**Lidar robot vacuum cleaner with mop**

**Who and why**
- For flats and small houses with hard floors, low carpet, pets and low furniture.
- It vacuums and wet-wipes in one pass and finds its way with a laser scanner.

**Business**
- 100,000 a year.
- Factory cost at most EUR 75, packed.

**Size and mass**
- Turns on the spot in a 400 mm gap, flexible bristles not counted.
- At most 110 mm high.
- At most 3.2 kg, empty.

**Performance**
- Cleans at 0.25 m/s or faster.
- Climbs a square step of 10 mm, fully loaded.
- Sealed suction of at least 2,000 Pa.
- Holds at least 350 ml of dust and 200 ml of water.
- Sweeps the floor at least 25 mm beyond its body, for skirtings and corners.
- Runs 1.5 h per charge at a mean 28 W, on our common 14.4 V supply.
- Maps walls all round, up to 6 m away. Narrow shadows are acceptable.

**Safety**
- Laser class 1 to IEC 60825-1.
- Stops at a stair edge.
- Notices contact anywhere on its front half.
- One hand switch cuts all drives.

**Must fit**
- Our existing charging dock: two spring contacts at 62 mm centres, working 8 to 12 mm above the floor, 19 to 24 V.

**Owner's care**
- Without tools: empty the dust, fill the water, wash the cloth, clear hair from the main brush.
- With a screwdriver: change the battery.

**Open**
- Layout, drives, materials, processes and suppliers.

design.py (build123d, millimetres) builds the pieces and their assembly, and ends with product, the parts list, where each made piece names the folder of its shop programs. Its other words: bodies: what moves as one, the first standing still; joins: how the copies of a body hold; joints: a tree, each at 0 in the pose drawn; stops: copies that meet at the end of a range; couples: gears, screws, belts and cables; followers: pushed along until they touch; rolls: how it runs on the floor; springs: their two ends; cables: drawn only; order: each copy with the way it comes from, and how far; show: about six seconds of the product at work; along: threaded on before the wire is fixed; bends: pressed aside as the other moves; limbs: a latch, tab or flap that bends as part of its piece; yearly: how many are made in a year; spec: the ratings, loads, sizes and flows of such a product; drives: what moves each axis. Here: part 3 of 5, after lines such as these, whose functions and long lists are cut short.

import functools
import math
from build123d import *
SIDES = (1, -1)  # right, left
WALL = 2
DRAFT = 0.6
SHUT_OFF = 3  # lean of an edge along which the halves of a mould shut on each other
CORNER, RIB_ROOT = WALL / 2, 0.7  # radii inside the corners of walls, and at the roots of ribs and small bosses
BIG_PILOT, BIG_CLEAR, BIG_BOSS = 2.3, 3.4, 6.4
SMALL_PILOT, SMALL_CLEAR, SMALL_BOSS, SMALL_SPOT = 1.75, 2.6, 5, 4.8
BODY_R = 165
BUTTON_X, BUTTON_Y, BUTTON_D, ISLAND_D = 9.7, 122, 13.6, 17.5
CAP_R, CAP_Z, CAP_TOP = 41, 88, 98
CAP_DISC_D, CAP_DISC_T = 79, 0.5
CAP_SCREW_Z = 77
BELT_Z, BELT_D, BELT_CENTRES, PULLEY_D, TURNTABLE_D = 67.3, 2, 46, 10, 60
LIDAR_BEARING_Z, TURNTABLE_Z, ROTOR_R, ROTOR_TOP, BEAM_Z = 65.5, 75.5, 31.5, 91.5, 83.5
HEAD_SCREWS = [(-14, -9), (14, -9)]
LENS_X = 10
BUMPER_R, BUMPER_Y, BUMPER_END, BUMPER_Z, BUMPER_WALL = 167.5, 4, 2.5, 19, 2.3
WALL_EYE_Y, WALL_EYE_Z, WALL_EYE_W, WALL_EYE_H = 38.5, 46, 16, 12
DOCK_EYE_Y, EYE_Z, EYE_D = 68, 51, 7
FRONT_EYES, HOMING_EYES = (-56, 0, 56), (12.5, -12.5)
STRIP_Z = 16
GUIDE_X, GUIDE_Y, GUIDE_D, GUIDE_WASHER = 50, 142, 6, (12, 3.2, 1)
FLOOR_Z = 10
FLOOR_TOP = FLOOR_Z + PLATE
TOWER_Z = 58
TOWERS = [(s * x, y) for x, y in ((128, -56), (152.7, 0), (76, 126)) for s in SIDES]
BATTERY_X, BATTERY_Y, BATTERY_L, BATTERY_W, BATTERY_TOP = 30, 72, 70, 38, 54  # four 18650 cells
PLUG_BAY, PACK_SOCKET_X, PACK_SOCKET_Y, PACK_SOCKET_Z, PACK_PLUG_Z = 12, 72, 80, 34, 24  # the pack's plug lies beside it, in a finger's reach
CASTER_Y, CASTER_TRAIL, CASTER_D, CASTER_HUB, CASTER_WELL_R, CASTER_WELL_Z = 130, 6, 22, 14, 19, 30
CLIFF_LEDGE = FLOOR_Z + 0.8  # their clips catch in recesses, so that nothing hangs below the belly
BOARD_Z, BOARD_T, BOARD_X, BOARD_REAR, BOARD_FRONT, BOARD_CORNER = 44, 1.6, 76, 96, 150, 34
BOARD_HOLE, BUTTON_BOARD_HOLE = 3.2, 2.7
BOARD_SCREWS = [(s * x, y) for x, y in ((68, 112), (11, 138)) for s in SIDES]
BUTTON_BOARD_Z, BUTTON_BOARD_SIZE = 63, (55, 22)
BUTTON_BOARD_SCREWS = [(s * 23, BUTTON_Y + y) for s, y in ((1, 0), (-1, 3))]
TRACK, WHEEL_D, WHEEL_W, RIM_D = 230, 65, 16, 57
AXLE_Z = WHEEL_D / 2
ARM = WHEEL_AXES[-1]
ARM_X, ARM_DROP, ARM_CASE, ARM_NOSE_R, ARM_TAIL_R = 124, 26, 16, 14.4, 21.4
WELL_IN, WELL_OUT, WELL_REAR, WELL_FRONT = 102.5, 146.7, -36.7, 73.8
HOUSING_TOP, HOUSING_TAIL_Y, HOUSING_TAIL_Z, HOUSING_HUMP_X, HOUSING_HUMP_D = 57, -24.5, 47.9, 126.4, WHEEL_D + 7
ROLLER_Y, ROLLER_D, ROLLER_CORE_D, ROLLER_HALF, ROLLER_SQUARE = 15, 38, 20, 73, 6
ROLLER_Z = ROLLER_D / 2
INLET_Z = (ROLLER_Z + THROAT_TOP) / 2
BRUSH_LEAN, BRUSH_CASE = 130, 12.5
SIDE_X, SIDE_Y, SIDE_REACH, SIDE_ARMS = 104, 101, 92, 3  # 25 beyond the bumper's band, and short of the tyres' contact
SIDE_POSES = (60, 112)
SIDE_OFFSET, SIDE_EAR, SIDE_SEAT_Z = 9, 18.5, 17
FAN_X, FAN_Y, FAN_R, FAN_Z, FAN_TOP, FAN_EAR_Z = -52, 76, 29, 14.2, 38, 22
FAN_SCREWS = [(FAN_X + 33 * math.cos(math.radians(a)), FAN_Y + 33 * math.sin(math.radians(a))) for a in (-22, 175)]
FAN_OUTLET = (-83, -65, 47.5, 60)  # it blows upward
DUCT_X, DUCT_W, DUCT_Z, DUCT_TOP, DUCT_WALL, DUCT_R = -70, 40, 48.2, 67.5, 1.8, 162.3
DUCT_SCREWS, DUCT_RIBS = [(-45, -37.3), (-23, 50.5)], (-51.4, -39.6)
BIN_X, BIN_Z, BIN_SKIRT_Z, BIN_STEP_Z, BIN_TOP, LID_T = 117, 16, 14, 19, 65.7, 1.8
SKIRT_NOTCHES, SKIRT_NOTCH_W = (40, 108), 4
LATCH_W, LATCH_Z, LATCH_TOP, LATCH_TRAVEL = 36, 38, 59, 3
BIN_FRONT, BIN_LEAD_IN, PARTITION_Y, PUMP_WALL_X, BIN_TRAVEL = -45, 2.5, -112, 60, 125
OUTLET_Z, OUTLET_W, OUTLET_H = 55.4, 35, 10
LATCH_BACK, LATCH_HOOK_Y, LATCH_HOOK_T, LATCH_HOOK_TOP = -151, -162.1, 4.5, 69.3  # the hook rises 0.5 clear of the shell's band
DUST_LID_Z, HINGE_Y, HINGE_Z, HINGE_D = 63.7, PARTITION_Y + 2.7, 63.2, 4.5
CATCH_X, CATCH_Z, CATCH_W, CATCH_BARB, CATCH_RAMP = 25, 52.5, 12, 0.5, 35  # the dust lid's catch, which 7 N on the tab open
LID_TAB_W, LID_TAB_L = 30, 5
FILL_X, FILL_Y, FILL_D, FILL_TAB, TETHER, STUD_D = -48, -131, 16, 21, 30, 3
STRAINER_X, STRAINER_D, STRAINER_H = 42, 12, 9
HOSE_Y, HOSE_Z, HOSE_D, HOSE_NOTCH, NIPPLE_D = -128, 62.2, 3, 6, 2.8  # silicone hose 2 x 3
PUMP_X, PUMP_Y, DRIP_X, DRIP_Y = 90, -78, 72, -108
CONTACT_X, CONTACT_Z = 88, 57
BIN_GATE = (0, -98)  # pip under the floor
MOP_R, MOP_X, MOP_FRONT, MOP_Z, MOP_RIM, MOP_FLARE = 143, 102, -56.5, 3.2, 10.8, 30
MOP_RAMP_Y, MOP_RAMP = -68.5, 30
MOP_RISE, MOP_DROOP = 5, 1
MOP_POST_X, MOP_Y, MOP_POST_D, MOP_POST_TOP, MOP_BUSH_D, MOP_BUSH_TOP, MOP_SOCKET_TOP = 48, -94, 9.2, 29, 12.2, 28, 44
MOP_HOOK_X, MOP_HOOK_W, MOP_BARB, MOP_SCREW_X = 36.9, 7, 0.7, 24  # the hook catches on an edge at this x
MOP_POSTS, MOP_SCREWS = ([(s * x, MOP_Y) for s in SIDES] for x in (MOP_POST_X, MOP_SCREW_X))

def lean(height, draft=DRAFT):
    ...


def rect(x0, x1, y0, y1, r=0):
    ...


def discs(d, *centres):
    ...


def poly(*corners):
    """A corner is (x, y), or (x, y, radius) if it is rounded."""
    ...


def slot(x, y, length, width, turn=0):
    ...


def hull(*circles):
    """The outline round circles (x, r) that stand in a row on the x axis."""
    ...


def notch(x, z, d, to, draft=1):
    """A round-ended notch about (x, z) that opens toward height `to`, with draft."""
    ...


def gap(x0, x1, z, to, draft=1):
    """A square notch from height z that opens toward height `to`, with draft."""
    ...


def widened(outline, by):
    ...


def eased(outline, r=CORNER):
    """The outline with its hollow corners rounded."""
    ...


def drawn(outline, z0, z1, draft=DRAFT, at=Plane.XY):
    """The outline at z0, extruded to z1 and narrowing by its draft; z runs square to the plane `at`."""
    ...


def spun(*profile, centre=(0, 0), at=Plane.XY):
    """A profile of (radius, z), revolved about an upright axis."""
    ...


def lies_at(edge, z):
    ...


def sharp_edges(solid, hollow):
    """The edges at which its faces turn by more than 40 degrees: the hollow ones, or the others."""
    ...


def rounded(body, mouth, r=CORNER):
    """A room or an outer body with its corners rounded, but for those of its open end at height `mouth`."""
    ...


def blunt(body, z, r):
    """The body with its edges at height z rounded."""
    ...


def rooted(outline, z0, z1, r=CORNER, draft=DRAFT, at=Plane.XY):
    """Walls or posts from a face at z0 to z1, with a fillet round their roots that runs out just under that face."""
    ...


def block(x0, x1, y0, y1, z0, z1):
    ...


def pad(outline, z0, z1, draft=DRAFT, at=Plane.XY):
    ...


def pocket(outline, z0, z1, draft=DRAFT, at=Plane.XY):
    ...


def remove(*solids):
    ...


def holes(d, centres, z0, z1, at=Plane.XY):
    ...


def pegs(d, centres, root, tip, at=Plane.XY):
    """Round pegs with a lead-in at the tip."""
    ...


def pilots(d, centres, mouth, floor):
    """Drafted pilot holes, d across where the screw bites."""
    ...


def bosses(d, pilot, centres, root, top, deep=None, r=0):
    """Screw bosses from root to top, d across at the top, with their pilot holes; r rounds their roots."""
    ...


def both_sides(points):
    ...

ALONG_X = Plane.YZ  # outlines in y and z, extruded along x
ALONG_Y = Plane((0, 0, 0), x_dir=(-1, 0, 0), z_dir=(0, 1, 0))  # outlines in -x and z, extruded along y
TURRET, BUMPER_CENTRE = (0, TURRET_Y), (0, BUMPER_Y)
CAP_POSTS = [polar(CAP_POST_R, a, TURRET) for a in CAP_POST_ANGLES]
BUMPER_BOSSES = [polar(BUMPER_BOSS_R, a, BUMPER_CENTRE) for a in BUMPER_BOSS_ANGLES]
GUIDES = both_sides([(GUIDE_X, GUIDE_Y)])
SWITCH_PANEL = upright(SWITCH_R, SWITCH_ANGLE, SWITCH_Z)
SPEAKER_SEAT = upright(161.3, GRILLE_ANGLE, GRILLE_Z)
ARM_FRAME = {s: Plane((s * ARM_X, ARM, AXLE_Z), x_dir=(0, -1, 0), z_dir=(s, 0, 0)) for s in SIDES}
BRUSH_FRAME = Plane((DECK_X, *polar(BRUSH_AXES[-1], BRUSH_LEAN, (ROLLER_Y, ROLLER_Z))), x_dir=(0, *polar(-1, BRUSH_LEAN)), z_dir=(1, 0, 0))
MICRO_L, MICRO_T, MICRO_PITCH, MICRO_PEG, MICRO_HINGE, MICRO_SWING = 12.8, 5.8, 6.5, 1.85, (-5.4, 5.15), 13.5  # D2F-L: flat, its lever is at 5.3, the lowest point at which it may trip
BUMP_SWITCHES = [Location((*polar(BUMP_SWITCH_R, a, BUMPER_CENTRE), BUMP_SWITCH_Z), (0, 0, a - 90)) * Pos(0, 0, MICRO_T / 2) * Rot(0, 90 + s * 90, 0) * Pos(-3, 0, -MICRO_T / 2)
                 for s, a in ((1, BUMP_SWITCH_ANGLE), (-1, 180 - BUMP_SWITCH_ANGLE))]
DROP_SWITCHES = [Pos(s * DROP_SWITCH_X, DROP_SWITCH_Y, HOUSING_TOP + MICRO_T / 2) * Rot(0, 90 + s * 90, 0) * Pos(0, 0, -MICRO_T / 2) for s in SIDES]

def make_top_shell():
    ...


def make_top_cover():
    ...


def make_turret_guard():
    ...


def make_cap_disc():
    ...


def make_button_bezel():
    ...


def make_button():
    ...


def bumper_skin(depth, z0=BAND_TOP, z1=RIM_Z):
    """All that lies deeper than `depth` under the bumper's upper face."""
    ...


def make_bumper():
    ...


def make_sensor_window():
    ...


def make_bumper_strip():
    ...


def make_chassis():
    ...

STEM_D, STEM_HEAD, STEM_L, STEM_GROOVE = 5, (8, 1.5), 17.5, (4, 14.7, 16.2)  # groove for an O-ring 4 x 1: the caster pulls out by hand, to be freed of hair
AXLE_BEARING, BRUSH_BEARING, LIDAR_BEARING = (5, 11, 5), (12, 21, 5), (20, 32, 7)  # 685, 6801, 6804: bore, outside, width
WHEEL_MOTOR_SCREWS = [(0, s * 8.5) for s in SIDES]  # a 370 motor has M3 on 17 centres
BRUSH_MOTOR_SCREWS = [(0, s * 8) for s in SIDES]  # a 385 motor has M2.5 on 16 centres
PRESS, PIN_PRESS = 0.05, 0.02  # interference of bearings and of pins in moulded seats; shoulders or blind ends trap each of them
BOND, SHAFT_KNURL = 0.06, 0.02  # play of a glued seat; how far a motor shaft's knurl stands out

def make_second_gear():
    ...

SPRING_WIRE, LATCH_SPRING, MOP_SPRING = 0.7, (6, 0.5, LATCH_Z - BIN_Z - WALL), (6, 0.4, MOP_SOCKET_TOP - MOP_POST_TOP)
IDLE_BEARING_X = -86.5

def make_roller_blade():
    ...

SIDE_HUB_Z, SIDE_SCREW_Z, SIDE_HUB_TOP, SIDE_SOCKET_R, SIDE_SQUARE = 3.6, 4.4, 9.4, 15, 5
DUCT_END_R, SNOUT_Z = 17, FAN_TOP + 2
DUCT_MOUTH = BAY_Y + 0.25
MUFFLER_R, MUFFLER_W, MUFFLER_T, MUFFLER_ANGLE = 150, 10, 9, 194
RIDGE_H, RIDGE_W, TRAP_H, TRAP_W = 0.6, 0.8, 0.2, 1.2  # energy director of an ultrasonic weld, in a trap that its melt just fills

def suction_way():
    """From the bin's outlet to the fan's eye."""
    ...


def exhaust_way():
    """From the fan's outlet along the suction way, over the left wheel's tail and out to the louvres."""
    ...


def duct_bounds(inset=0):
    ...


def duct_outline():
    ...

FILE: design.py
def over_wheel(by):
    """The room that the left wheel's housing takes out of the duct's floor."""
    barrel = drawn(discs(HOUSING_HUMP_D + 0.8 + 2 * by, (0, AXLE_Z)), -90, -140, 0, ALONG_X)
    return barrel & drawn(rect(-HOUSING_HUMP_X - 0.5 - by, 0.1 + by - WELL_IN, -60, 60), DUCT_Z - 1, 80)


def duct_ear(screw, wall):
    """An ear with the room over it, whose sides lean as the mould shuts on them."""
    (x, y), flare = screw, lean(DUCT_TOP - DUCT_Z, SHUT_OFF)
    return drawn(rect(wall - 3.4, x + 3.8 + flare, y - 3 - flare, y + 3.8 + flare), DUCT_TOP, DUCT_Z, SHUT_OFF)


def make_duct():
    fan, floor = (FAN_X, FAN_Y), DUCT_Z + DUCT_WALL
    outlet = rect(*FAN_OUTLET, 1.3)
    with BuildPart() as duct:
        ways = eased(widened(suction_way(), DUCT_WALL) + widened(exhaust_way(), DUCT_WALL))
        add((blunt(drawn(ways, DUCT_TOP, DUCT_Z), DUCT_Z, 1.5 * DUCT_WALL) & drawn(duct_bounds(), DUCT_TOP, DUCT_Z)) - over_wheel(0))
        pad(discs(2 * DUCT_END_R - 0.6, fan) + widened(outlet, 1.4), floor + 1, SNOUT_Z)
        suction, exhaust = (rounded(drawn(eased(way), DUCT_TOP, floor), DUCT_TOP, DUCT_WALL / 2) for way in (suction_way(), exhaust_way()))
        hump = (over_wheel(DUCT_WALL) + block(-140, -90, -50, 50, DUCT_Z - 2, floor - 0.02)).solid()
        remove(suction, exhaust - hump.fillet(RIB_ROOT, sharp_edges(hump, True)))
        pocket(discs(2 * DUCT_END_R - 4.8, fan) + widened(outlet, -0.3), floor + 1, SNOUT_Z)
        for screw, wall in zip(DUCT_SCREWS, DUCT_RIBS):  # ears, each under a rib
            add(duct_ear(screw, wall) & (block(-100, 0, -100, 100, DUCT_Z, floor) + drawn(rect(wall, wall + 2.2, -100, 100), DUCT_Z, DUCT_TOP)))
        holes(BIG_CLEAR, DUCT_SCREWS, DUCT_Z, DUCT_Z + 2)
    return duct.part


def make_duct_lid():
    inside = widened(suction_way(), -0.15)
    with BuildPart() as lid:
        pad(duct_outline(), DUCT_TOP, DUCT_TOP + LID_T, 0)
        pad((inside - widened(inside, -1.2)) & duct_bounds(), DUCT_TOP, DUCT_TOP - 1.2, 0)  # tongue
        pad(inside & rect(-100, 0, DUCT_MOUTH, DUCT_MOUTH + DUCT_WALL), DUCT_TOP, OUTLET_Z + OUTLET_H / 2)  # lintel for the bin's gasket
    return lid.part


def weld_ridges(z, *seams):
    """The traps and ridges under a lid as it leaves the mould, along the edges of outlines; the weld melts them flat."""
    edges = [edge.moved(Pos(0, 0, z + TRAP_H)) for seam in seams for edge in seam]
    trap = rect(0, TRAP_H, -TRAP_W / 2, TRAP_W / 2)
    ridge = poly((-0.2, RIDGE_W / 2), (0, RIDGE_W / 2), (RIDGE_H, 0), (0, -RIDGE_W / 2), (-0.2, -RIDGE_W / 2))
    return [[Solid.sweep((Plane(edge @ 0, x_dir=(0, 0, -1), z_dir=edge % 0) * section).face(), edge) for edge in edges] for section in (trap, ridge)]


def duct_lid_ridges():
    middle = lambda way: (widened(way, DUCT_WALL / 2) & duct_bounds(0.5)).edges()
    in_wall = lambda edge: (edge @ 0.5).length < DUCT_R - 0.6 and abs((edge @ 0.5).Y - DUCT_MOUTH - 0.5) > 0.1
    suction = middle(suction_way()).filter_by(in_wall)
    return weld_ridges(DUCT_TOP, suction, [edge for edge in middle(exhaust_way()).filter_by(in_wall) if min(other.distance_to(edge @ 0.5) for other in suction) > 0.1])


def flat(outline, thickness):
    with BuildPart() as sheet:
        extrude(outline, thickness)
    return sheet.part


# Foam is drawn free; gaskets and pads are squeezed by about a third.
# The bin's gaskets and seals are soft polyurethane foam, 4 kPa at a quarter's squeeze, so they load its latch with about 4 N; sponge and muffler are open-cell, 30 ppi
FAN_GASKET, FAN_PAD, BATTERY_PAD, SPONGE, FILTER_SEAL_T = (37, 27, 3), (50, 2.5), (34, 24, 3), (68, 43, 6), 2
INLET_GASKET, OUTLET_GASKET, FLAP = ((79, 25), (72, 18), 4), ((OUTLET_W + 7, OUTLET_H + 6.4), (OUTLET_W, OUTLET_H), 4), (66, 17, 1)
INLET_SEAT_Y, OUTLET_SEAT_Y = BIN_FRONT - 1.1, BIN_FRONT - 0.7
FLAP_ROOT = 8  # the strip above this is glued to the bin


def centred(length, width, r=1):
    return rect(-length / 2, length / 2, -width / 2, width / 2, r)


def make_fan_gasket():
    """One ring round the fan's eye, and one round its outlet."""
    outlet = rect(*FAN_OUTLET).moved(Pos(-FAN_X, -FAN_Y))
    d, eye, thickness = FAN_GASKET
    return flat(centred(d, d, d / 2 - 1) + rect(-d / 2, 0, -d / 2, 0) + widened(outlet, 2.5) - discs(eye) - widened(outlet, -0.5), thickness)


def make_muffler():
    """Two layers fill the exhaust's mouth behind the louvres, and the duct's lid squeezes them."""
    return flat(exhaust_way() & rect(MUFFLER_R, MUFFLER_R + MUFFLER_W, -40, 40).rotate(Axis.Z, MUFFLER_ANGLE), MUFFLER_T)


def make_fan_pad():
    return flat(discs(FAN_PAD[0]), FAN_PAD[1])


def make_battery_pad():
    return flat(centred(*BATTERY_PAD[:2]), BATTERY_PAD[2])


def make_filter_sponge():
    return flat(centred(*SPONGE[:2]), SPONGE[2])


def make_filter_seal():
    """One on each end of the filter wedges it in its guides, so that it stays in as the bin is tipped."""
    return flat(centred(FILTER_SIZE[2], FILTER_SIZE[1], 0), FILTER_SEAL_T)


def gasket(outside, inside, thickness):
    return flat(centred(*outside) - centred(*inside), thickness)


def make_inlet_gasket():
    return gasket(*INLET_GASKET)


def make_outlet_gasket():
    return gasket(*OUTLET_GASKET)


def make_inlet_flap():
    return flat(centred(FLAP[0] + 8, FLAP[1] + 7), FLAP[2])


def board_outline(inset=0):
    x, rear, front, cut = BOARD_X - inset, BOARD_REAR + inset, BOARD_FRONT - inset, BOARD_CORNER
    return [(-x, rear), (x, rear), (x, front - cut), (x - cut, front), (cut - x, front), (-x, front - cut)]


def make_main_board():
    with BuildPart() as board:
        pad(poly(*board_outline()), 0, BOARD_T, 0)
        holes(BOARD_HOLE, BOARD_SCREWS, 0, BOARD_T)
    return board.part


def make_button_board():
    with BuildPart() as board:
        pad(centred(*BUTTON_BOARD_SIZE, 0), 0, BOARD_T, 0)
        holes(BUTTON_BOARD_HOLE, [(x, y - BUTTON_Y) for x, y in BUTTON_BOARD_SCREWS], 0, BOARD_T)
    return board.part


BOARD_COVER_TOP, COVER_FOOT = 60.5, 1.5


def make_board_cover():
    seat, roof, nose = BOARD_Z + BOARD_T, BOARD_COVER_TOP - 1.5, BOARD_X - BOARD_CORNER - 7
    with BuildPart() as cover:
        pad(rect(2 - BOARD_X, BOARD_X - 2, BOARD_REAR + 11, BOARD_REAR + 21, 2) + rect(-nose, nose, BOARD_REAR + 15, BOARD_FRONT + 0.2, 2), roof, BOARD_COVER_TOP, 0)
        pad(rect(3 - nose, nose - 3, BOARD_FRONT - 1.5, BOARD_FRONT), roof, roof - 3, 0)
        pad(discs(9.2, *BOARD_SCREWS), roof, seat)
        pocket(discs(6.6, *BOARD_SCREWS), BOARD_COVER_TOP, seat + COVER_FOOT)
        holes(BIG_CLEAR, BOARD_SCREWS, seat, seat + COVER_FOOT)
    return cover.part


# ---------------------------------------------------------------- bin and tank

BIN_R = BODY_R + 0.2
BIN_FLOOR = BIN_Z + WALL
SEAL_T, SEAL_WEB, SEAL_LIP, LID_RIB = 3, 3, 0.8, 4
LATCH_ROOM_X, LATCH_WING = LATCH_W / 2 + 3.5, (-161.2, -159.4)
FILTER_X, FILTER_Y, FILTER_Z, FILTER_SIZE = -81.3, -52, BIN_FLOOR + 0.5, (64, 43, 10)
FILTER_SIDE, FILTER_BACK = FILTER_X + FILTER_SIZE[0] / 2 + FILTER_SEAL_T - 0.7, FILTER_Y - FILTER_SIZE[2] - SPONGE[2] + 0.8
PUMP_SCREWS = [(PUMP_X + s * 15, PUMP_Y) for s in SIDES]
NIPPLE = [(NIPPLE_D / 2, 0), (NIPPLE_D / 2, 2.8), (NIPPLE_D / 2 + 0.2, 3), (NIPPLE_D / 2 - 0.2, 5)]  # radius and height of a barbed nipple


def bin_sides():
    """The front corners are bevelled, to find the bay."""
    right = [(BIN_X, -200), (BIN_X, BIN_FRONT - BIN_LEAD_IN), (BIN_X - BIN_LEAD_IN, BIN_FRONT)]
    return poly(*right, *[(-x, y) for x, y in right[::-1]])


def bin_ports():
    """Dirt inlet and air outlet with the seats of their gaskets, the window of the pump's contacts and the recess for the lid's catch."""
    ports = rect(-FLAP[0] / 2, FLAP[0] / 2, INLET_Z - FLAP[1] / 2 + 0.5, INLET_Z + FLAP[1] / 2, 2) + centred(OUTLET_W, OUTLET_H - 0.4, 2).moved(Pos(-DUCT_X, OUTLET_Z))
    (inlet_w, inlet_h), (outlet_w, outlet_h) = [(w / 2 + 0.3, h / 2 + 0.3) for w, h in (INLET_GASKET[0], OUTLET_GASKET[0])]
    recesses = [block(-inlet_w, inlet_w, INLET_SEAT_Y, 0, BIN_Z, INLET_Z + inlet_h), block(DUCT_X - outlet_w, DUCT_X + outlet_w, OUTLET_SEAT_Y, 0, OUTLET_Z - outlet_h, DUST_LID_Z),
                block(CATCH_X - CATCH_W / 2 - 0.6, CATCH_X + CATCH_W / 2 + 0.6, BIN_FRONT - 1, 0, CATCH_Z - 2.8, CATCH_Z + 0.15)]
    return drawn(ports + rect(-CONTACT_X - 8, -CONTACT_X + 8, CONTACT_Z - 3, CONTACT_Z + 3), BIN_FRONT - 2.7, 0, 0, ALONG_Y) + recesses


def latch_window():
    return drawn(gap(-LATCH_W / 2 - 0.25, LATCH_W / 2 + 0.25, LATCH_Z - LATCH_TRAVEL, BIN_TOP), -161, -170, 0, ALONG_Y)


def lid_notches():
    """Where the dust lid lies in the bin's rim: its front edge and its two pins. Their sides lean, as the mould shuts on them."""
    x, pin = BIN_X - WALL, notch(HINGE_Y, HINGE_Z, HINGE_D + 0.3, BIN_TOP, SHUT_OFF)
    notches = [drawn(rect(-x - 0.2, PUMP_WALL_X + 0.2, BIN_FRONT - 3.4, BIN_FRONT + 1), BIN_TOP, DUST_LID_Z, SHUT_OFF), drawn(pin, PUMP_WALL_X - 1.2, PUMP_WALL_X + 2.8, 0, ALONG_X),
               drawn(pin, -BIN_X - 2, -x + 1.2, 0, ALONG_X) & drawn(rect(-BIN_X - 1, 0, -200, 0), BIN_TOP, HINGE_Z - HINGE_D, SHUT_OFF)]
    return Part([body.solid() for body in notches])


def make_bin():
    with BuildPart() as tub:
        step = BIN_R - lean(BIN_TOP - BIN_STEP_Z)
        add(drawn(bin_sides(), BIN_TOP, BIN_SKIRT_Z) & spun((0, BIN_Z), (step - 2.4, BIN_Z, CORNER), (step - 2.3, BIN_SKIRT_Z), (step - 0.4, BIN_SKIRT_Z),
                                                                                (step - 0.3, BIN_STEP_Z), (step, BIN_STEP_Z), (BIN_R, BIN_TOP), (0, BIN_TOP)))
        for x in [s * x for x in SKIRT_NOTCHES for s in SIDES]:
            pocket(gap(x - SKIRT_NOTCH_W / 2, x + SKIRT_NOTCH_W / 2, BIN_Z, 10), -100, -170, 0, ALONG_Y)
        pocket(poly((BIN_FRONT - 1.7, BIN_Z), (BIN_FRONT, BIN_Z), (BIN_FRONT, BIN_Z + 1.7)), -120, 120, 0, ALONG_X)  # leads onto the rails
        # rooms for dust, water, the pump and the latch
        x, housing = BIN_X - WALL, rect(-LATCH_ROOM_X - 1.6, LATCH_ROOM_X + 1.6, -200, LATCH_BACK + 2)
        for room in (rect(-x, PUMP_WALL_X, PARTITION_Y, BIN_FRONT - WALL), rect(-x + 3, PUMP_WALL_X, -200, PARTITION_Y - 1.6) - housing,
                     rect(PUMP_WALL_X + 1.6, x, -200, BIN_FRONT - WALL), rect(-LATCH_ROOM_X - 0.2, LATCH_ROOM_X + 0.2, -200, LATCH_BACK + 0.6)):
            remove(rounded(drawn(room & discs(2 * (BIN_R - 2.2)), BIN_TOP, BIN_FLOOR), BIN_TOP))
        remove(latch_window(), lid_notches())
        pad(discs(4.4, (0, LATCH_BACK - 6)), BIN_FLOOR, BIN_FLOOR + 3, 0)  # the spring's seat
        pocket(notch(HOSE_Y, HOSE_Z, HOSE_NOTCH, BIN_TOP), PUMP_WALL_X - 1, PUMP_WALL_X + 3, 0, ALONG_X)
        # ribs that carry the lid's rear edge against the suction; guides, seat and sill of the filter and its sponge
        side, back, top = FILTER_SIDE, FILTER_BACK, FILTER_Z + FILTER_SIZE[1]
        guides = lambda x0, x1: [rect(x0, x1, y, y + 2.2) for y in (back - 2.2, FILTER_Y + 0.1)]
        ribs = Sketch() + [rect(rib - 1.1, rib + 1.1, PARTITION_Y - 0.6, PARTITION_Y + 5) for rib in (-70, -27, 16)] + guides(-x - 0.5, -x + 5.5)
        screen = rect(side, side + 2.2, back - 2.2, BIN_FRONT - 1.5) + guides(side - 3.5, side + 1.5)
        for outline, height in ((ribs, DUST_LID_Z - LID_RIB - 0.15), (screen, top)):
            pad(outline, BIN_FLOOR, height)
            fillet([edge for edge in tub.edges(Select.NEW) if not lies_at(edge, height)], RIB_ROOT)
        pad(rect(-x - 0.5, side + 1, back - 1, FILTER_Y - 1.5), BIN_FLOOR, FILTER_Z, 0)
        add(rooted(rect(-x + 3, side - 1, FILTER_Y + 0.2, FILTER_Y + 1.8), BIN_FLOOR, FILTER_Z + 3, RIB_ROOT))
        remove(bin_ports())
        bosses(SMALL_BOSS, SMALL_PILOT, PUMP_SCREWS, BIN_FLOOR, BIN_FLOOR + 6, r=RIB_ROOT)
        drip, collar, tip = (DRIP_X, DRIP_Y), BIN_FLOOR + 2, BIN_FLOOR + 7  # hose nipple, and a spout over the mop's trough
        add(rooted(discs(4.4, drip), BIN_FLOOR, collar, RIB_ROOT, 0))
        add(spun((0, collar), *[(r, collar + z) for r, z in NIPPLE], (0, tip), centre=drip))
        pad(discs(4.2, drip), BIN_Z, BIN_SKIRT_Z, 0)
        pocket(discs(1.4, drip), tip, collar, 1)
        pocket(discs(2.1, drip), BIN_SKIRT_Z, collar, 1)
        holes(3, [(PUMP_X, PUMP_Y + 28)], BIN_Z, BIN_FLOOR)  # drains the pump's room
        strainer = (STRAINER_X, HOSE_Y)
        add(rooted(discs(STRAINER_D + 3, strainer), BIN_FLOOR, BIN_FLOOR + 2.5, RIB_ROOT, 0))
        pocket(discs(STRAINER_D - PRESS, strainer) + rect(STRAINER_X - 2, STRAINER_X + 2, HOSE_Y - 10, HOSE_Y + 10), BIN_FLOOR, BIN_FLOOR + 2.5, 0)
        # blind sockets for the mop's guides, springs and hooks
        step = MOP_BUSH_TOP + 0.2
        add(rooted(discs(MOP_BUSH_D + 3.8, *MOP_POSTS), BIN_FLOOR, step + WALL))
        pad(discs(MOP_POST_D + 4.6, *MOP_POSTS), step + WALL, MOP_SOCKET_TOP + WALL)
        for s in SIDES:
            add(rooted(rect(s * (MOP_HOOK_X - 5.2), s * (MOP_HOOK_X + 5), MOP_Y - 6.3, MOP_Y + 6.3), BIN_FLOOR, step))
            remove(rounded(drawn(rect(s * (MOP_HOOK_X - 3.4), s * (MOP_HOOK_X + 1.7), MOP_Y - 4.5, MOP_Y + 4.5), BIN_Z, step - 1.8), BIN_Z, RIB_ROOT))
        pocket(discs(MOP_BUSH_D + 0.2, *MOP_POSTS), BIN_Z, step)
        remove(rounded(drawn(discs(MOP_POST_D + 1, *MOP_POSTS), step, MOP_SOCKET_TOP), step))
        pegs(MOP_SPRING[0] - 2 * MOP_SPRING[1] - BOND, MOP_POSTS, MOP_SOCKET_TOP, MOP_SOCKET_TOP - 2)  # a spring's end coil is glued on each
        add(rooted(discs(SMALL_BOSS + 0.2, *MOP_SCREWS), BIN_FLOOR, BIN_Z + 7.5, RIB_ROOT))
        pilots(SMALL_PILOT, MOP_SCREWS, BIN_Z, BIN_Z + 5.8)
        pad(discs(4, BIN_GATE), BIN_Z, BIN_SKIRT_Z, 10)
    return tub.part


PLUG_T = 1.5


def plug_outline(by):
    """Flange, pull tab, tether and the head of the tether's stud."""
    return discs(FILL_D + 5 + 2 * by) + rect(0, FILL_TAB + by, -6 - by, 6 + by, 3 + by) + rect(-TETHER, 0, -2.5 - by, 2.5 + by) + discs(8 + 2 * by, (-TETHER, 0))

def make_tank_lid():
    top, fill = BIN_TOP + LID_T, Plane(Pos(FILL_X, FILL_Y))
    with BuildPart() as lid:
        dust = rect(-BIN_X + WALL, PUMP_WALL_X, PARTITION_Y, 0) + rect(-130, 0, HINGE_Y + 6, 0)
        pad((bin_sides() & discs(2 * BIN_R)) - dust, BIN_TOP, top, 0)
        # tongues that locate it, and the tab that closes the latch's window
        pad(rect(-60, 40, PARTITION_Y - 3, PARTITION_Y - 1.8) + rect(BIN_X - 3.4, BIN_X - 2.2, -108, -56) + rect(PUMP_WALL_X + 1.8, PUMP_WALL_X + 3, -120, -56) + rect(68, 108, BIN_FRONT - 3.4, BIN_FRONT - 2.2),
            BIN_TOP, BIN_TOP - 1.5, 0)
        tab = spun((BIN_R - 2, BIN_TOP), (BIN_R, BIN_TOP), (BIN_R - 0.07, LATCH_TOP), (BIN_R - 1.93, LATCH_TOP))
        add(tab & drawn(rect(-LATCH_W / 2 - 0.5, LATCH_W / 2 + 0.5, -180, -150), BIN_TOP, LATCH_TOP, 1))
        pocket(rect(-6.4, 6.4, LATCH_HOOK_Y - 0.15, LATCH_HOOK_Y + LATCH_HOOK_T + 0.15), BIN_TOP, top, 0)
        # the plug lies flush, with its tab over a scoop for a fingertip
        scoop = lambda by: rect(FILL_TAB - 8 - by, FILL_TAB + 13 + by, -8 - by, 8 + by, 4 + by)
        add(rooted(eased(plug_outline(RIB_ROOT + LID_T), 2), BIN_TOP, BIN_TOP - PLUG_T, RIB_ROOT, 0, fill))
        add(rooted(scoop(LID_T), BIN_TOP, BIN_TOP - 6, RIB_ROOT, at=fill))
        remove(rounded(drawn(eased(plug_outline(RIB_ROOT)), top, top - PLUG_T, 0, fill), top, RIB_ROOT))
        remove(blunt(drawn(scoop(0), top, top - 6, at=fill), top - 6, CORNER))
        pocket(discs(FILL_D) + discs(STUD_D, (-TETHER, 0)), 60, top, 0, fill)
    return lid.part


def tank_lid_ridges():
    """Along the middle of the walls round the tank and round the pump's room."""
    side, divider, front, partition = BIN_X - WALL / 2, PUMP_WALL_X + 0.8, BIN_FRONT - WALL / 2, PARTITION_Y - 0.8
    rooms = poly((-side, -200), (side, -200), (side, front - 2), (side - 2, front), (divider, front), (divider, partition), (-side, partition)) & discs(2 * BIN_R - 2.2)
    rooms -= rect(-LATCH_ROOM_X - 0.9, LATCH_ROOM_X + 0.9, -200, LATCH_BACK + 1.3)
    return weld_ridges(BIN_TOP, rooms.edges(), [Edge.make_line((divider, partition), (divider, -math.sqrt((BIN_R - 1.1) ** 2 - divider**2)))])


def make_fill_plug():
    r, stud, under = FILL_D / 2, STUD_D / 2, -LID_T - 0.05
    with BuildPart() as plug:
        pad(plug_outline(0), 0, PLUG_T, 0)
        add(spun((r - 1.8, 0), (r - 1.8, -4.5), (r - 0.5, -4.5), (r + 0.4, -2.6), (r + 0.1, under), (r + 0.1, 0)))  # a low bead, ramped both ways
        add(spun((0, 0), (0, -4.5), (stud - 0.5, -4.5), (stud + 0.6, under - 0.4), (stud + 0.6, under), (stud, under), (stud, 0), centre=(-TETHER, 0)))
        holes(0.6, [(0, 0)], 0, PLUG_T)  # lets air in as the tank empties; too fine for water to run out
    return plug.part


def make_hose_grommet():
    """Fills the notch between the tank and the pump's room, and the tank's lid squeezes it; z runs along the hose."""
    section = lambda d: notch(0, 0, d, BIN_TOP + 0.35 - HOSE_Z)
    with BuildPart() as grommet:
        for d, z0, z1 in ((HOSE_NOTCH + 3.5, -1.5, 0), (HOSE_NOTCH + 0.6, 0, 1.7), (HOSE_NOTCH + 1.4, 1.7, 2.9)):
            pad(section(d), z0, z1, 0)
        holes(HOSE_D, [(0, 0)], -1.5, 2.9)
    return grommet.part


def seal_outline(inset, r=0):
    by = inset - SEAL_LIP
    return rect(WALL - BIN_X + by, PUMP_WALL_X - by, PARTITION_Y + by, BIN_FRONT - WALL - by, r)


def catch_room():
    """The room over the catch's barb, which a slide forms."""
    return block(CATCH_X - CATCH_W / 2 - 1, 200, BIN_FRONT - 1.5, BIN_FRONT + 0.1, CATCH_Z - 0.6, DUST_LID_Z)


def make_dust_lid():
    x0, x1 = -BIN_X + WALL + 0.25, PUMP_WALL_X - 0.25
    with BuildPart() as lid:
        pad(rect(x0, x1, PARTITION_Y + 0.3, BIN_FRONT), DUST_LID_Z, DUST_LID_Z + LID_T, 0)
        chamfer(lid.edges().filter_by(Axis.X).group_by(Axis.Z)[-1].sort_by(Axis.Y)[0], 1.3)
        root = DUST_LID_Z - 0.8
        for s, edge, tip in ((-1, x0, -BIN_X + 0.2), (1, x1, PUMP_WALL_X + 1.6)):  # each pin's root is flattened where it crosses the seal
            pad(rect(edge - s * 10, edge, HINGE_Y - 2.1, HINGE_Y + 2.1), DUST_LID_Z, root, 0)
            pad(discs(HINGE_D, (HINGE_Y, HINGE_Z)), edge, tip, 0, ALONG_X)
            pocket(rect(edge, edge + s * 0.25, HINGE_Y - 3, HINGE_Y + 3), root, root - HINGE_D, 0)
        pad(rect(CATCH_X - LID_TAB_W / 2, CATCH_X + LID_TAB_W / 2, BIN_FRONT - 2, BIN_FRONT + LID_TAB_L, 1.5), DUST_LID_Z, DUST_LID_Z + LID_T, 0)  # finger tab
        pad(seal_outline(SEAL_WEB) - seal_outline(SEAL_WEB + 1.2, 1) - rect(-200, FILTER_SIDE + 3.5, FILTER_BACK - 3, 0), DUST_LID_Z, DUST_LID_Z - LID_RIB)  # backs the seal
        y, tip = BIN_FRONT + 0.1, BIN_FRONT - lean(BIN_TOP - CATCH_Z) - CATCH_BARB
        back = CATCH_Z - 0.6
        tongue = poly((y, DUST_LID_Z), (y, back + lean(y - tip, 90 - CATCH_RAMP)), (tip, back), (tip, back - 0.3), (y + 0.4, CATCH_Z - 3), (y + 1.1, CATCH_Z - 3), (y + 1.3, DUST_LID_Z))
        add(drawn(tongue, 0, 60, 0, ALONG_X) & drawn(rect(CATCH_X - CATCH_W / 2, CATCH_X + CATCH_W / 2, -60, -30), DUST_LID_Z, 40))
    return lid.part


def make_lid_seal():
    """A foam frame between the lid's rib and the walls of the dust room; two bars close the filter's top and its side wall."""
    bar, inside = FILTER_Y - FILTER_SIZE[2] / 2, seal_outline(SEAL_WEB)
    bars = rect(-200, FILTER_SIDE + 3.4, bar - 2, 0) - rect(-200, FILTER_SIDE - 2, bar + 2, 0)
    rear, pin, front = PARTITION_Y - SEAL_LIP, HINGE_Y + HINGE_D / 2, BIN_FRONT - WALL + SEAL_LIP
    side = [(-1, rear), (0, rear + 1), (0, pin), (SEAL_LIP, pin), (SEAL_LIP, front - 1), (SEAL_LIP - 1, front)]  # its lip stops short of the hinge pin
    outline = poly(*[(PUMP_WALL_X + u, y) for u, y in side], *[(WALL - BIN_X - u, y) for u, y in side[::-1]])
    return flat(outline - (inside - bars), SEAL_T)


def make_bin_latch():
    """A finger pocket in a raised rim; pressed down, its hook clears the top shell's rear band."""
    half, low, high = LATCH_W / 2, LATCH_Z, LATCH_TOP
    with BuildPart() as latch:
        for end in (LATCH_BACK, -170):
            pad(rect(-half, half, low, high), LATCH_WING[1], end, at=ALONG_Y)
        remove(block(-30, 30, -180, -150, 30, 70) - drawn(discs(2 * BIN_R + 3.6), 20, 80, 0))
        finger = poly((-172, low + 2.5), (LATCH_BACK - WALL, low + 2.8), (LATCH_BACK - WALL, high - 9), (-163, high - 1.2), (-163, high + 2), (-172, high + 2))
        hollow = poly((LATCH_BACK + 3, high - 1.55), (LATCH_BACK - 7.5, high - 1.8), (LATCH_BACK + 3, high - 10.2))
        for section, mouth, end in ((finger, -171, -140), (hollow, LATCH_BACK + 2, -170)):
            room = (drawn(section, -half, half, 0, ALONG_X) & drawn(rect(-half + 2.4, half - 2.4, 0, 100), mouth, end, 1, ALONG_Y)).solid()
            remove(room.fillet(RIB_ROOT, [edge for edge in sharp_edges(room, False) if abs((edge @ 0.5).Y - mouth) > 0.1 and (edge @ 0.5).Z < high + 1]))
        for s in SIDES:  # wings behind the tank's wall
            pad(rect(s * (half - 1), s * (LATCH_ROOM_X - 1.2), low + 1, high - 1), LATCH_WING[0], LATCH_WING[1], 0, ALONG_Y)
        y, ramp = LATCH_HOOK_Y, BIN_TOP + LID_T - 0.2
        pad(poly((y, high - 1), (y + LATCH_HOOK_T, high - 1), (y + LATCH_HOOK_T, ramp), (y + 0.5, LATCH_HOOK_TOP), (y, LATCH_HOOK_TOP)), -6, 6, 0, ALONG_X)
        pad(discs(4.4, (0, LATCH_BACK - 6)), low + 0.5, low - 3, 0)
    return latch.part


def make_mop_guide():
    """A bush for one post of the mop's holder, with the window that its hook catches in."""
    under, edge, screw = BIN_Z - WALL, MOP_HOOK_X - MOP_POST_X, MOP_SCREW_X - MOP_POST_X
    with BuildPart() as guide:
        pad(rect(screw - 4, 7.5, -7.5, 7.5, 3), under, BIN_Z, 0)
        pad(discs(MOP_BUSH_D), BIN_Z, MOP_BUSH_TOP)
        r = MOP_POST_D / 2 + 0.2
        remove(spun((0, under), (r + 0.8, under), (r, under + 0.8), (r - lean(MOP_BUSH_TOP - under), MOP_BUSH_TOP), (0, MOP_BUSH_TOP)))
        pocket(rect(edge - 3.1, edge, -MOP_HOOK_W / 2 - 0.5, MOP_HOOK_W / 2 + 0.5), under, BIN_Z, 0)
        holes(SMALL_CLEAR, [(screw, 0)], under, BIN_Z)
    return guide.part


def mop_dish(inset, floor):
    """The dish's flared shape, `inset` inside its rim and down to `floor`."""
    return drawn(rect(inset - MOP_X, MOP_X - inset, -200, -40) & discs(2 * (MOP_R - inset)), MOP_RIM, floor, MOP_FLARE)


def under_mop_ramp(z):
    return drawn(poly((MOP_RAMP_Y, 0), (0, 0), (0, z + lean(MOP_RAMP_Y, MOP_RAMP)), (MOP_RAMP_Y, z)), -120, 120, 0, ALONG_X)


def mop_hook_room(s):
    """Under a hook's barb and through the dish, where the mould reaches the barb; the hook's sides lean with it."""
    half = MOP_HOOK_W / 2 + lean(WALL, SHUT_OFF)
    return drawn(rect(s * (MOP_HOOK_X - 5), s * (MOP_HOOK_X + 1.6), MOP_Y - half, MOP_Y + half), MOP_Z, MOP_POST_TOP, SHUT_OFF)


def make_mop_plate():
    """A dish with a ramped front. Its hooks are ramped both ways: 13 N push it on, and 17 N pull it off."""
    floor, catch = MOP_Z + WALL, BIN_Z + MOP_DROOP
    with BuildPart() as plate:
        add(mop_dish(0, MOP_Z) - under_mop_ramp(MOP_Z))
        room = mop_dish(WALL, floor).solid()
        remove(room.fillet(CORNER, [edge for edge in room.edges() if not lies_at(edge, MOP_RIM)]) - under_mop_ramp(floor), block(-120, 120, MOP_FRONT, 0, 0, 20))
        add(rooted(rect(-79.4, 79.4, DRIP_Y - 5.4, DRIP_Y + 5.4, 4), floor, floor + 3, RIB_ROOT, 1))  # trough that spreads the water
        remove(blunt(drawn(rect(-78, 78, DRIP_Y - 4, DRIP_Y + 4, 2.6), floor + 3, floor, 1), floor, RIB_ROOT))
        holes(1.6, [(30 * k, DRIP_Y) for k in range(-2, 3)], MOP_Z, floor)
        collar = BIN_Z - WALL - MOP_RISE
        for s, post in zip(SIDES, MOP_POSTS):
            r, slim = MOP_POST_D / 2, MOP_POST_D / 2 - lean(MOP_POST_TOP - collar)
            add(rooted(discs(MOP_POST_D + 4, post), floor, collar, RIB_ROOT))
            add(spun((0, floor), (r + 1, floor), (r + 1, collar), (r, collar, RIB_ROOT), (slim, MOP_POST_TOP - 0.8), (slim - 0.6, MOP_POST_TOP), (0, MOP_POST_TOP), centre=post))
            for d, end in ((MOP_POST_D - 3.4, MOP_POST_TOP - WALL), (MOP_POST_D, collar - WALL)):
                remove(blunt(drawn(discs(d, post), MOP_Z, end), end, CORNER))
            barb = ((-0.15, -0.15), (MOP_BARB, MOP_BARB), (MOP_BARB, MOP_BARB + 0.4), (-0.6, 3.9), (-1.5, 3.9))
            hook = poly(*[(-s * (MOP_HOOK_X + u), z) for u, z in ((-1.9, floor), (-0.3, floor), *[(u, catch + h) for u, h in barb])])
            add(drawn(hook, MOP_Y - 5, MOP_Y + 5, 0, ALONG_Y) & mop_hook_room(s))
            remove(mop_hook_room(s) & block(s * (MOP_HOOK_X - 0.3), s * MOP_POST_X, -200, 0, MOP_Z, floor))
    return plate.part




def screw(d, length, head, high, point):
    r = head / 2
    with BuildPart() as part:
        add(spun((0, -length), (point[0] / 2, -length), (d / 2, point[1] - length), (d / 2, 0), (r, 0), (r, 0.5 * high), (0.62 * r, high), (0, high)))
        pocket(centred(0.9 * r, 0.2 * d, 0) + centred(0.2 * d, 0.9 * r, 0), high, 0.4 * high, 0)
    return part.part


def make_big_screw():
    return screw(2.9, 9.5, 5.5, 2.4, (0.6, 2.3))


def make_short_screw():
    return screw(2.9, 6.5, 5.5, 2.4, (0.6, 2.3))


def make_small_screw():
    return screw(2.2, 6.5, 4.2, 1.8, (0.4, 1.75))


def make_long_screw():
    return screw(2.2, 13, 4.2, 1.8, (0.4, 1.75))


def make_wheel_motor_screw():
    return screw(3, 4, 5.6, 2.4, (2.3, 0.35))


def make_brush_motor_screw():
    return screw(2.5, 5, 5, 2.1, (1.9, 0.3))


def make_lidar_motor_screw():
    return screw(2, 4, 4, 1.6, (1.5, 0.25))


def make_switch_screw():
    return screw(1.6, 10, 3, 1.3, (0.3, 1.3))


def ring(outside, bore, width):
    with BuildPart() as part:
        pad(discs(outside) - discs(bore), 0, width, 0)
    return part.part


def bearing_rings(size):
    """Inner and outer ring, without balls and cage"""
    bore, outside, width = size
    parting = bore + 0.32 * (outside - bore)
    with BuildPart() as outer:
        add(ring(outside, parting + 0.1, width))
        for z0, z1 in ((0, 0.3), (width - 0.3, width)):
            holes(outside - 0.3 * (outside - bore), [(0, 0)], z0, z1)
    return ring(parting, bore, width), outer.part


def dowel(d, length):
    with BuildPart() as pin:
        pad(discs(d), 0, length, 0)
        chamfer(pin.edges().filter_by(GeomType.CIRCLE), d / 10)
    return pin.part


def make_caster_ring():
    with BuildPart() as cord:
        Torus(STEM_GROOVE[0] / 2 + 0.5, 0.5)
    return cord.part


def motor_can(d, length, boss, shaft, screws, thread, tail):
    """A brushed motor with its face on z = 0; tail: its terminals or its encoder."""
    with BuildPart() as can:
        pad(discs(d), 0, -length, 0)
        fillet(can.faces().sort_by(Axis.Z)[-1].edges(), 0.9)
        pad(discs(boss[0]), 0, boss[1], 0)
        holes(shaft + 0.04, [(0, 0)], boss[1], -3)
        holes(thread, screws, 0, -4)
        for outline, z0, z1 in tail:
            pad(outline, -length - z0, -length - z1, 0)
    return can.part


def motor_shaft(d, length, knurl=3.6):
    """The knurl at its end is drawn as a plain round"""
    with BuildPart() as shaft:
        pad(discs(d), -2.9, length, 0)
        pad(discs(d + SHAFT_KNURL), length - knurl, length, 0)
    return shaft.part


def terminals(d, length):
    return [(discs(d * 0.3), 0, length / 2), *[(rect(s * d * 0.33 - 0.2, s * d * 0.33 + 0.2, -1.3, 1.3), 0, length) for s in SIDES]]


def make_wheel_motor():
    return motor_can(24.4, 30.8, (6.45, 1.7), 2, WHEEL_MOTOR_SCREWS, 3, [(discs(6), 0, 1), (discs(22), 1, 2.2), (discs(13), 2.2, 6), (rect(-4, 4, 7, 10), 2.2, 6), (rect(-4, 4, -7, -10), 2.2, 3.4)])


def make_brush_motor():
    return motor_can(27.7, 37.8, (10, 2), 2.3, BRUSH_MOTOR_SCREWS, 2.5, terminals(27.7, 5))


def make_lidar_motor():
    return motor_can(24.4, 12.3, (6, 1.2), 2, [(s * 8.5, 0) for s in SIDES], 2, terminals(24.4, 2.5))


def make_side_gearmotor():
    with BuildPart() as unit:
        centre = (-SIDE_OFFSET, 0)
        pad(discs(30, centre), FLOOR_TOP + 0.5, 26, 0)
        pad(slot(*centre, 2 * SIDE_EAR + 6, 6, 90), SIDE_SEAT_Z, SIDE_SEAT_Z + WALL, 0)
        pad(discs(24.4, centre), 26, 43, 0)
        pad(discs(8.6), FLOOR_Z + 0.5, FLOOR_TOP + 0.5, 0)
        for s in SIDES:
            pad(rect(-SIDE_OFFSET - 1.3, -SIDE_OFFSET + 1.3, s * 7.8, s * 8.2), 43, 46, 0)
        holes(SMALL_CLEAR, [(-SIDE_OFFSET, s * SIDE_EAR) for s in SIDES], SIDE_SEAT_Z, 20)
        holes(6.1, [(0, 0)], 0, 20)
    return unit.part


def make_side_output():
    with BuildPart() as shaft:
        pad(discs(6), SIDE_HUB_TOP, 19.9, 0)
        pad(centred(SIDE_SQUARE, SIDE_SQUARE, 0.5), SIDE_HUB_TOP - 3, SIDE_HUB_TOP, 0)
        holes(SMALL_PILOT, [(0, 0)], 0, 13)
    return shaft.part


def make_fan_housing():
    ears = [(x - FAN_X, y - FAN_Y) for x, y in FAN_SCREWS]
    outlet = rect(*FAN_OUTLET).moved(Pos(-FAN_X, -FAN_Y))
    with BuildPart() as fan:
        pad(discs(2 * FAN_R), FAN_Z, FAN_TOP, 0)
        pad(widened(outlet, 1.5), FAN_Z + 7.5, FAN_TOP, 0)
        for x, y in ears:
            pad(slot(0.9 * x, 0.9 * y, 12.6, 6, math.degrees(math.atan2(y, x))), FAN_EAR_Z, FAN_EAR_Z + WALL, 0)
        pocket(discs(2 * FAN_R - 3), FAN_Z + 9, FAN_TOP - 1.5, 0)
        pocket(outlet, FAN_Z + 9, FAN_TOP, 0)
        holes(26, [(0, 0)], FAN_TOP - 2, FAN_TOP)
        holes(3.05, [(0, 0)], FAN_Z + 2, FAN_Z + 9)
        holes(SMALL_CLEAR, ears, FAN_EAR_Z, FAN_EAR_Z + WALL)
    return fan.part


def make_fan_impeller():
    with BuildPart() as impeller:
        pad(discs(3), FAN_Z + 2.1, FAN_Z + 12, 0)
        pad(discs(46), FAN_Z + 10, FAN_Z + 11.2, 0)
        for k in range(9):
            pad(poly((11, 0), (18, -5), (20.5, -9.5), (21.2, -8.8), (18.7, -4.2), (11.6, 0.9)), FAN_Z + 11.2, FAN_TOP - 2.5, 0, Plane(Rot(0, 0, 40 * k)))
    return impeller.part


def make_battery():
    with BuildPart() as pack:
        pad(centred(BATTERY_W, BATTERY_W, 9), -BATTERY_L / 2, BATTERY_L / 2, 0, ALONG_X)
    return pack.part


def pack_plug_nose(play):
    """A rib off the middle of one side lets it in one way only."""
    return centred(4 + play, 11 + play, 0) + rect(0, 3 + play / 2, 2 - play / 2, 4 + play / 2)


def make_pack_socket():
    under = BATTERY_TOP - WALL
    with BuildPart() as socket:
        pad(centred(5.9, 13.9, 0), under, BATTERY_TOP + 1.5, 0)
        pad(centred(9, 18), under, under - 1, 0)
        pad(centred(7.6, 14), under - 1, PACK_SOCKET_Z, 0)
        pocket(pack_plug_nose(0), PACK_SOCKET_Z, PACK_SOCKET_Z + 7, 0)
    return socket.part


def make_pack_plug():
    with BuildPart() as body:
        pad(centred(6, 13), PACK_PLUG_Z, PACK_SOCKET_Z, 0)
        pad(pack_plug_nose(0.02), PACK_SOCKET_Z, PACK_SOCKET_Z + 6.5, 0)
    return body.part


def make_belt():
    big, small = TURNTABLE_D / 2, PULLEY_D / 2
    with BuildPart() as belt:
        path = hull((0, big), (BELT_CENTRES, small)).wire()
        sweep(Plane(path @ 0, z_dir=path % 0) * discs(BELT_D), path)
    return belt.part


def make_ranging_head():
    with BuildPart() as head:
        pad(rect(-17, 17, -4, 18, 1), TURNTABLE_Z, ROTOR_TOP - 2.5, 0)
        pad(rect(-17, 17, -12, 0, 1), TURNTABLE_Z + 5.5, TURNTABLE_Z + 7.5, 0)
        pad(discs(8, *[(s * LENS_X, BEAM_Z) for s in SIDES]), 18, 27.5, 0, ALONG_Y)
        holes(SMALL_CLEAR, HEAD_SCREWS, TURNTABLE_Z, ROTOR_TOP)
    return head.part


def make_light_gate():
    with BuildPart() as gate:
        pad(centred(4, 7.6, 0), 0, 8.5, 0)
        pocket(centred(5, 3, 0), 5.5, 9, 0)
        pad(centred(2.6, 5.6, 0), 0, -3, 0)
    return gate.part


def make_microswitch():
    with BuildPart() as case:
        pad(rect(-MICRO_L / 2, MICRO_L / 2, -1.5, 5, 0.3), 0, MICRO_T, 0)
        holes(2, [(s * MICRO_PITCH / 2, 0) for s in SIDES], 0, MICRO_T)
        holes(1.3, [MICRO_HINGE], 1.2, MICRO_T - 1.2)
        for x in (-5.08, 0, 5.08):
            pad(rect(x - 0.25, x + 0.25, -5, -1.5), 2.3, 3.5, 0)
    return case.part


def make_microswitch_lever():
    with BuildPart() as lever:
        pad(discs(1.2) + rect(0, 10.8, -0.15, 0.15), 1.3, MICRO_T - 1.3, 0, Plane(Location(MICRO_HINGE, MICRO_SWING - 0.2)))
    return lever.part


def make_tact_switch():
    with BuildPart() as body:
        pad(centred(6, 6, 0), 0, 3.5, 0)
        for s in SIDES:
            pad(rect(-4.5, 4.5, s * 1.9, s * 2.6), 0, 0.3, 0)
        holes(3.7, [(0, 0)], 2.2, 3.5)
    return body.part


def make_tact_plunger():
    with BuildPart() as plunger:
        pad(discs(3.5), 2.7, 5, 0)
    return plunger.part


ROCKER_TILT = 11


def make_rocker_housing():
    with BuildPart() as housing:
        pad(centred(10.5, 15), 0, 1.5, 0)
        pad(centred(8.2, 13.2, 0), -10.5, 0, 0)
        for s in SIDES:
            pad(poly((s * 6.55, -1.7), (s * 7.3, -2.4), (s * 6.55, -6.8)), -1.9, 1.9, 0, ALONG_X)  # snap wedges
        for y in (0, 5):
            pad(rect(-1.4, 1.4, y - 0.4, y + 0.4), -16.5, -10.5, 0)
        pocket(centred(6.8, 11.2, 0), -4, 2, 0)
        holes(1.3, [(0, 0.75)], -3.85, 3.85, ALONG_X)
    return housing.part


def make_rocker():
    with BuildPart() as rocker:
        tipped = ALONG_X * Pos(0, 0.75) * Rot(0, 0, -ROCKER_TILT)
        pad(discs(10.9) & poly((0, 1.6), (5.5, 2.7), (5.5, -2), (-5.5, -2), (-5.5, 2.7)), -3.25, 3.25, 0, Plane(tipped))
        pad(discs(1.2), -3.8, 3.8, 0, Plane(tipped))
    return rocker.part


def make_speaker():
    with BuildPart() as speaker:
        add(spun((0, -5), (6.75, -5), (6.75, -3.1), (11.4, -3.1), (11.8, -1.1), (14, -1.1), (14, 0), (12, 0), (12, -0.4), (4.9, -1.8), (0, -0.8)))
        pad(rect(-2.5, 2.5, 7.2, 10.6), -3.1, -3.9, 0)  # solder tags
    return speaker.part


def make_cliff_sensor():
    with BuildPart() as sensor:
        pad(centred(14, 7), FLOOR_TOP, FLOOR_TOP + 10, 0)
        pad(centred(11.8, 5, 0), CLIFF_LEDGE - 0.7, FLOOR_TOP, 0)
        for s in SIDES:
            pad(poly((s * 5, CLIFF_LEDGE - 0.05), (s * 6.4, CLIFF_LEDGE - 0.05), (s * 5.7, CLIFF_LEDGE - 0.65), (s * 5, CLIFF_LEDGE - 0.65)), -1.5, 1.5, 0, ALONG_Y)
    return sensor.part


def eye_body(width, back):
    """Drawn at the bumper's nose, about the bumper's centre."""
    add(block(-width / 2, width / 2, back, 170, EYE_Z - 5, EYE_Z + 5) & bumper_skin(BUMPER_WALL + 0.03).moved(Pos(0, -BUMPER_Y)))


def infrared_eye(width, back):
    with BuildPart() as eye:
        eye_body(width, back)
        pad(discs(4, (0, EYE_Z)), 164, 166.1, 0, ALONG_Y)
    return eye.part


def make_front_sensor():
    return infrared_eye(10, 162.4)


def make_dock_receiver():
    return infrared_eye(8, 163.8)


def make_homing_receiver():
    """Its lens lies deep in a hood, so that the pair tells left from right."""
    with BuildPart() as eye:
        eye_body(10, 157)
        holes(4.5, [(0, EYE_Z)], 159.5, 170, ALONG_Y)
    return eye.part


def make_wall_sensor():
    with BuildPart() as sensor:
        add(drawn(slot(WALL_EYE_Y, WALL_EYE_Z, WALL_EYE_W - 0.1, WALL_EYE_H - 0.1), 156, 170, 0, ALONG_X) & bumper_skin(1.6))
        add(drawn(rect(WALL_EYE_Y - 10, WALL_EYE_Y + 10, WALL_EYE_Z - 8, WALL_EYE_Z + 8), 155, 170, 0, ALONG_X) & bumper_skin(BUMPER_WALL + 0.03))
    return sensor.part


def make_bay_contacts():
    with BuildPart() as contacts:
        pad(centred(19.9, 7.9, 0), 0, 5, 0)
        pad(centred(24, 12), 0, -1, 0)
        pad(discs(2.5, (-4, 0), (4, 0)), -1, -1.65, 0)  # spring pins, as the bin presses them
    return contacts.part


def make_bin_contacts():
    with BuildPart() as contacts:
        pad(centred(15.9, 5.9, 0), 0, -4, 0)
        pad(centred(20, 10), 0, 0.8, 0)
    return contacts.part


def make_pump():
    with BuildPart() as pump:
        pad(discs(20, (0, 12)), -14, 24, 0, ALONG_Y)
        pad(rect(-10, 10, 0.5, 22, 3), -24, -10, 0, ALONG_Y)
        add([spun((0, -24), (NIPPLE_D / 2, -24), *[(r, -26 - z) for r, z in NIPPLE[1:]], (0, -31), centre=(s * 4, 15), at=ALONG_Y) for s in SIDES])
        pad(slot(0, 0, 36, 7), 6, 8, 0)
        holes(SMALL_CLEAR, [(x - PUMP_X, 0) for x, _ in PUMP_SCREWS], 0, 9)
    return pump.part


def make_strainer():
    with BuildPart() as strainer:
        foot = STRAINER_H - NIPPLE[-1][1]
        add(spun((0, 0), (STRAINER_D / 2 - 0.3, 0), (STRAINER_D / 2, 0.3), (STRAINER_D / 2, foot), *[(r, foot + z) for r, z in NIPPLE], (0, STRAINER_H)))
    return strainer.part


def make_filter():
    length, height, depth = FILTER_SIZE
    with BuildPart() as cartridge:
        pad(centred(length, height, 0), 0, depth, 0)
        pocket(centred(length - 6, height - 6, 0), 0, depth, 0)
        folds = [(3 - length / 2 + k * (length - 6) / 20, 1 + k % 2 * (depth - 3)) for k in range(21)]
        pad(poly(*folds, *[(x, z + 1) for x, z in folds[::-1]]), 3 - height / 2, height / 2 - 3, 0, ALONG_Y)
    return cartridge.part


def make_mop_cloth():
    with BuildPart() as cloth:
        pad(rect(3 - MOP_X, MOP_X - 3, -200, MOP_RAMP_Y) & discs(2 * MOP_R - 6), 0, MOP_Z, 0)
    return cloth.part


# ---------------------------------------------------------------- places


def from_above(points, z):
    return [Pos(x, y, z) for x, y in points]


def from_below(points, z):
    return [Pos(x, y, z) * Rot(180, 0, 0) for x, y in points]


def bin_wall(x, z):
    """On the inside of the bin's front wall, facing into the bin."""
    return Pos(x, BIN_FRONT - WALL - lean(BIN_TOP - z), z) * Rot(90 - DRAFT, 0, 0)


ARMS, BRUSH, HERE = [ARM_FRAME[s].location for s in SIDES], BRUSH_FRAME.location, Location()
LIDAR, CASTER, FAN = Pos(*TURRET), Pos(0, CASTER_Y), Pos(FAN_X, FAN_Y)
FORWARD = ALONG_Y.location
ROLLER = Pos(0, ROLLER_Y, ROLLER_Z) * Rot(BRUSH_LEAN - 90, 0, 0)
WHEEL_AT = Pos(ARM, 0, TRACK / 2 - ARM_X)
SIDE_BRUSHES = [Location((s * SIDE_X, SIDE_Y, 0), (0, 0, pose)) for s, pose in zip(SIDES, SIDE_POSES)]
BUTTONS = both_sides([(BUTTON_X, BUTTON_Y)])
FLAP_PLACE = bin_wall(0, INLET_Z + 1.5)
EYE_ANGLES = [math.degrees(math.acos(x / 166)) for x in FRONT_EYES]
HOMING_ANGLES = [math.degrees(math.acos(x / 166)) for x in HOMING_EYES]
DOCK_EYE_ANGLE = math.degrees(math.asin((DOCK_EYE_Y - BUMPER_Y) / 165.5))
MICROSWITCHES = DROP_SWITCHES + BUMP_SWITCHES
LATCH_SPRING_AT = (0, LATCH_BACK - 6)
FILTER = Pos(FILTER_X, FILTER_Y - FILTER_SIZE[2], FILTER_Z + FILTER_SIZE[1] / 2) * FORWARD

if __name__ == "__main__":
    big, short, small = make_big_screw(), make_short_screw(), make_small_screw()
    inner_685, outer_685 = bearing_rings(AXLE_BEARING)
    inner_6801, outer_6801 = bearing_rings(BRUSH_BEARING)
    inner_6804, outer_6804 = bearing_rings(LIDAR_BEARING)
    second_gear, blade = make_second_gear(), make_roller_blade()
    idle_bearing = Pos(IDLE_BEARING_X, ROLLER_Y, ROLLER_Z) * Rot(0, 90, 0)

    def copies(piece, places):
        return [place * piece for place in places]

    def on_arms(piece, *places):
        return [arm * place * piece for arm in ARMS for place in places or [HERE]]

    assembly = Compound(children=[
        HERE * make_chassis(),  # Chassis-1
        HERE * make_top_shell(),  # Top shell-1
        *copies(big, from_below(TOWERS, TOWER_Z - WALL)),  # Shell screw
        HERE * make_top_cover(),  # Top cover-1
        LIDAR * make_turret_guard(),  # Turret guard-1
        *copies(make_long_screw(), from_below(CAP_POSTS, CAP_SCREW_Z)),  # Turret screw
        LIDAR * Pos(0, 0, CAP_TOP - CAP_DISC_T) * make_cap_disc(),  # Cap disc-1
        Pos(0, BUTTON_Y) * make_button_bezel(),  # Button bezel-1
        *copies(make_button(), from_above(BUTTONS, 0)),  # Button
        Pos(0, BUTTON_Y, BUTTON_BOARD_Z) * make_button_board(),  # Button board-1
        *copies(make_tact_switch(), from_above(BUTTONS, BUTTON_BOARD_Z + BOARD_T)),  # Tactile switch
        *copies(make_tact_plunger(), from_above(BUTTONS, BUTTON_BOARD_Z + BOARD_T)),  # Tactile plunger
        *copies(small, from_below(BUTTON_BOARD_SCREWS, BUTTON_BOARD_Z)),  # Button board screw
        SPEAKER_SEAT.location * make_speaker(),  # Speaker-1
        SWITCH_PANEL.location * make_rocker_housing(),  # Power switch-1
        SWITCH_PANEL.location * make_rocker(),  # Power rocker-1
        HERE * make_bumper(),  # Bumper-1
        HERE * make_sensor_window(),  # Sensor window-1
        HERE * make_wall_sensor(),  # Wall sensor-1
        *copies(make_front_sensor(), [Location(BUMPER_CENTRE, a - 90) for a in EYE_ANGLES]),  # Front sensor
        *copies(make_homing_receiver(), [Location(BUMPER_CENTRE, a - 90) for a in HOMING_ANGLES]),  # Homing receiver
        *copies(make_dock_receiver(), [Location(BUMPER_CENTRE, s * (DOCK_EYE_ANGLE - 90)) for s in SIDES]),  # Dock receiver
        HERE * make_bumper_strip(),  # Bumper strip-1
        *copies(small, from_below(BUMPER_BOSSES, STRIP_Z)),  # Bumper screw
        *copies(ring(*GUIDE_WASHER), from_above(GUIDES, STRIP_Z + WALL + 0.3)),  # Guide washer
        *copies(short, from_above(GUIDES, STRIP_Z + WALL + 0.3 + GUIDE_WASHER[2])),  # Guide screw
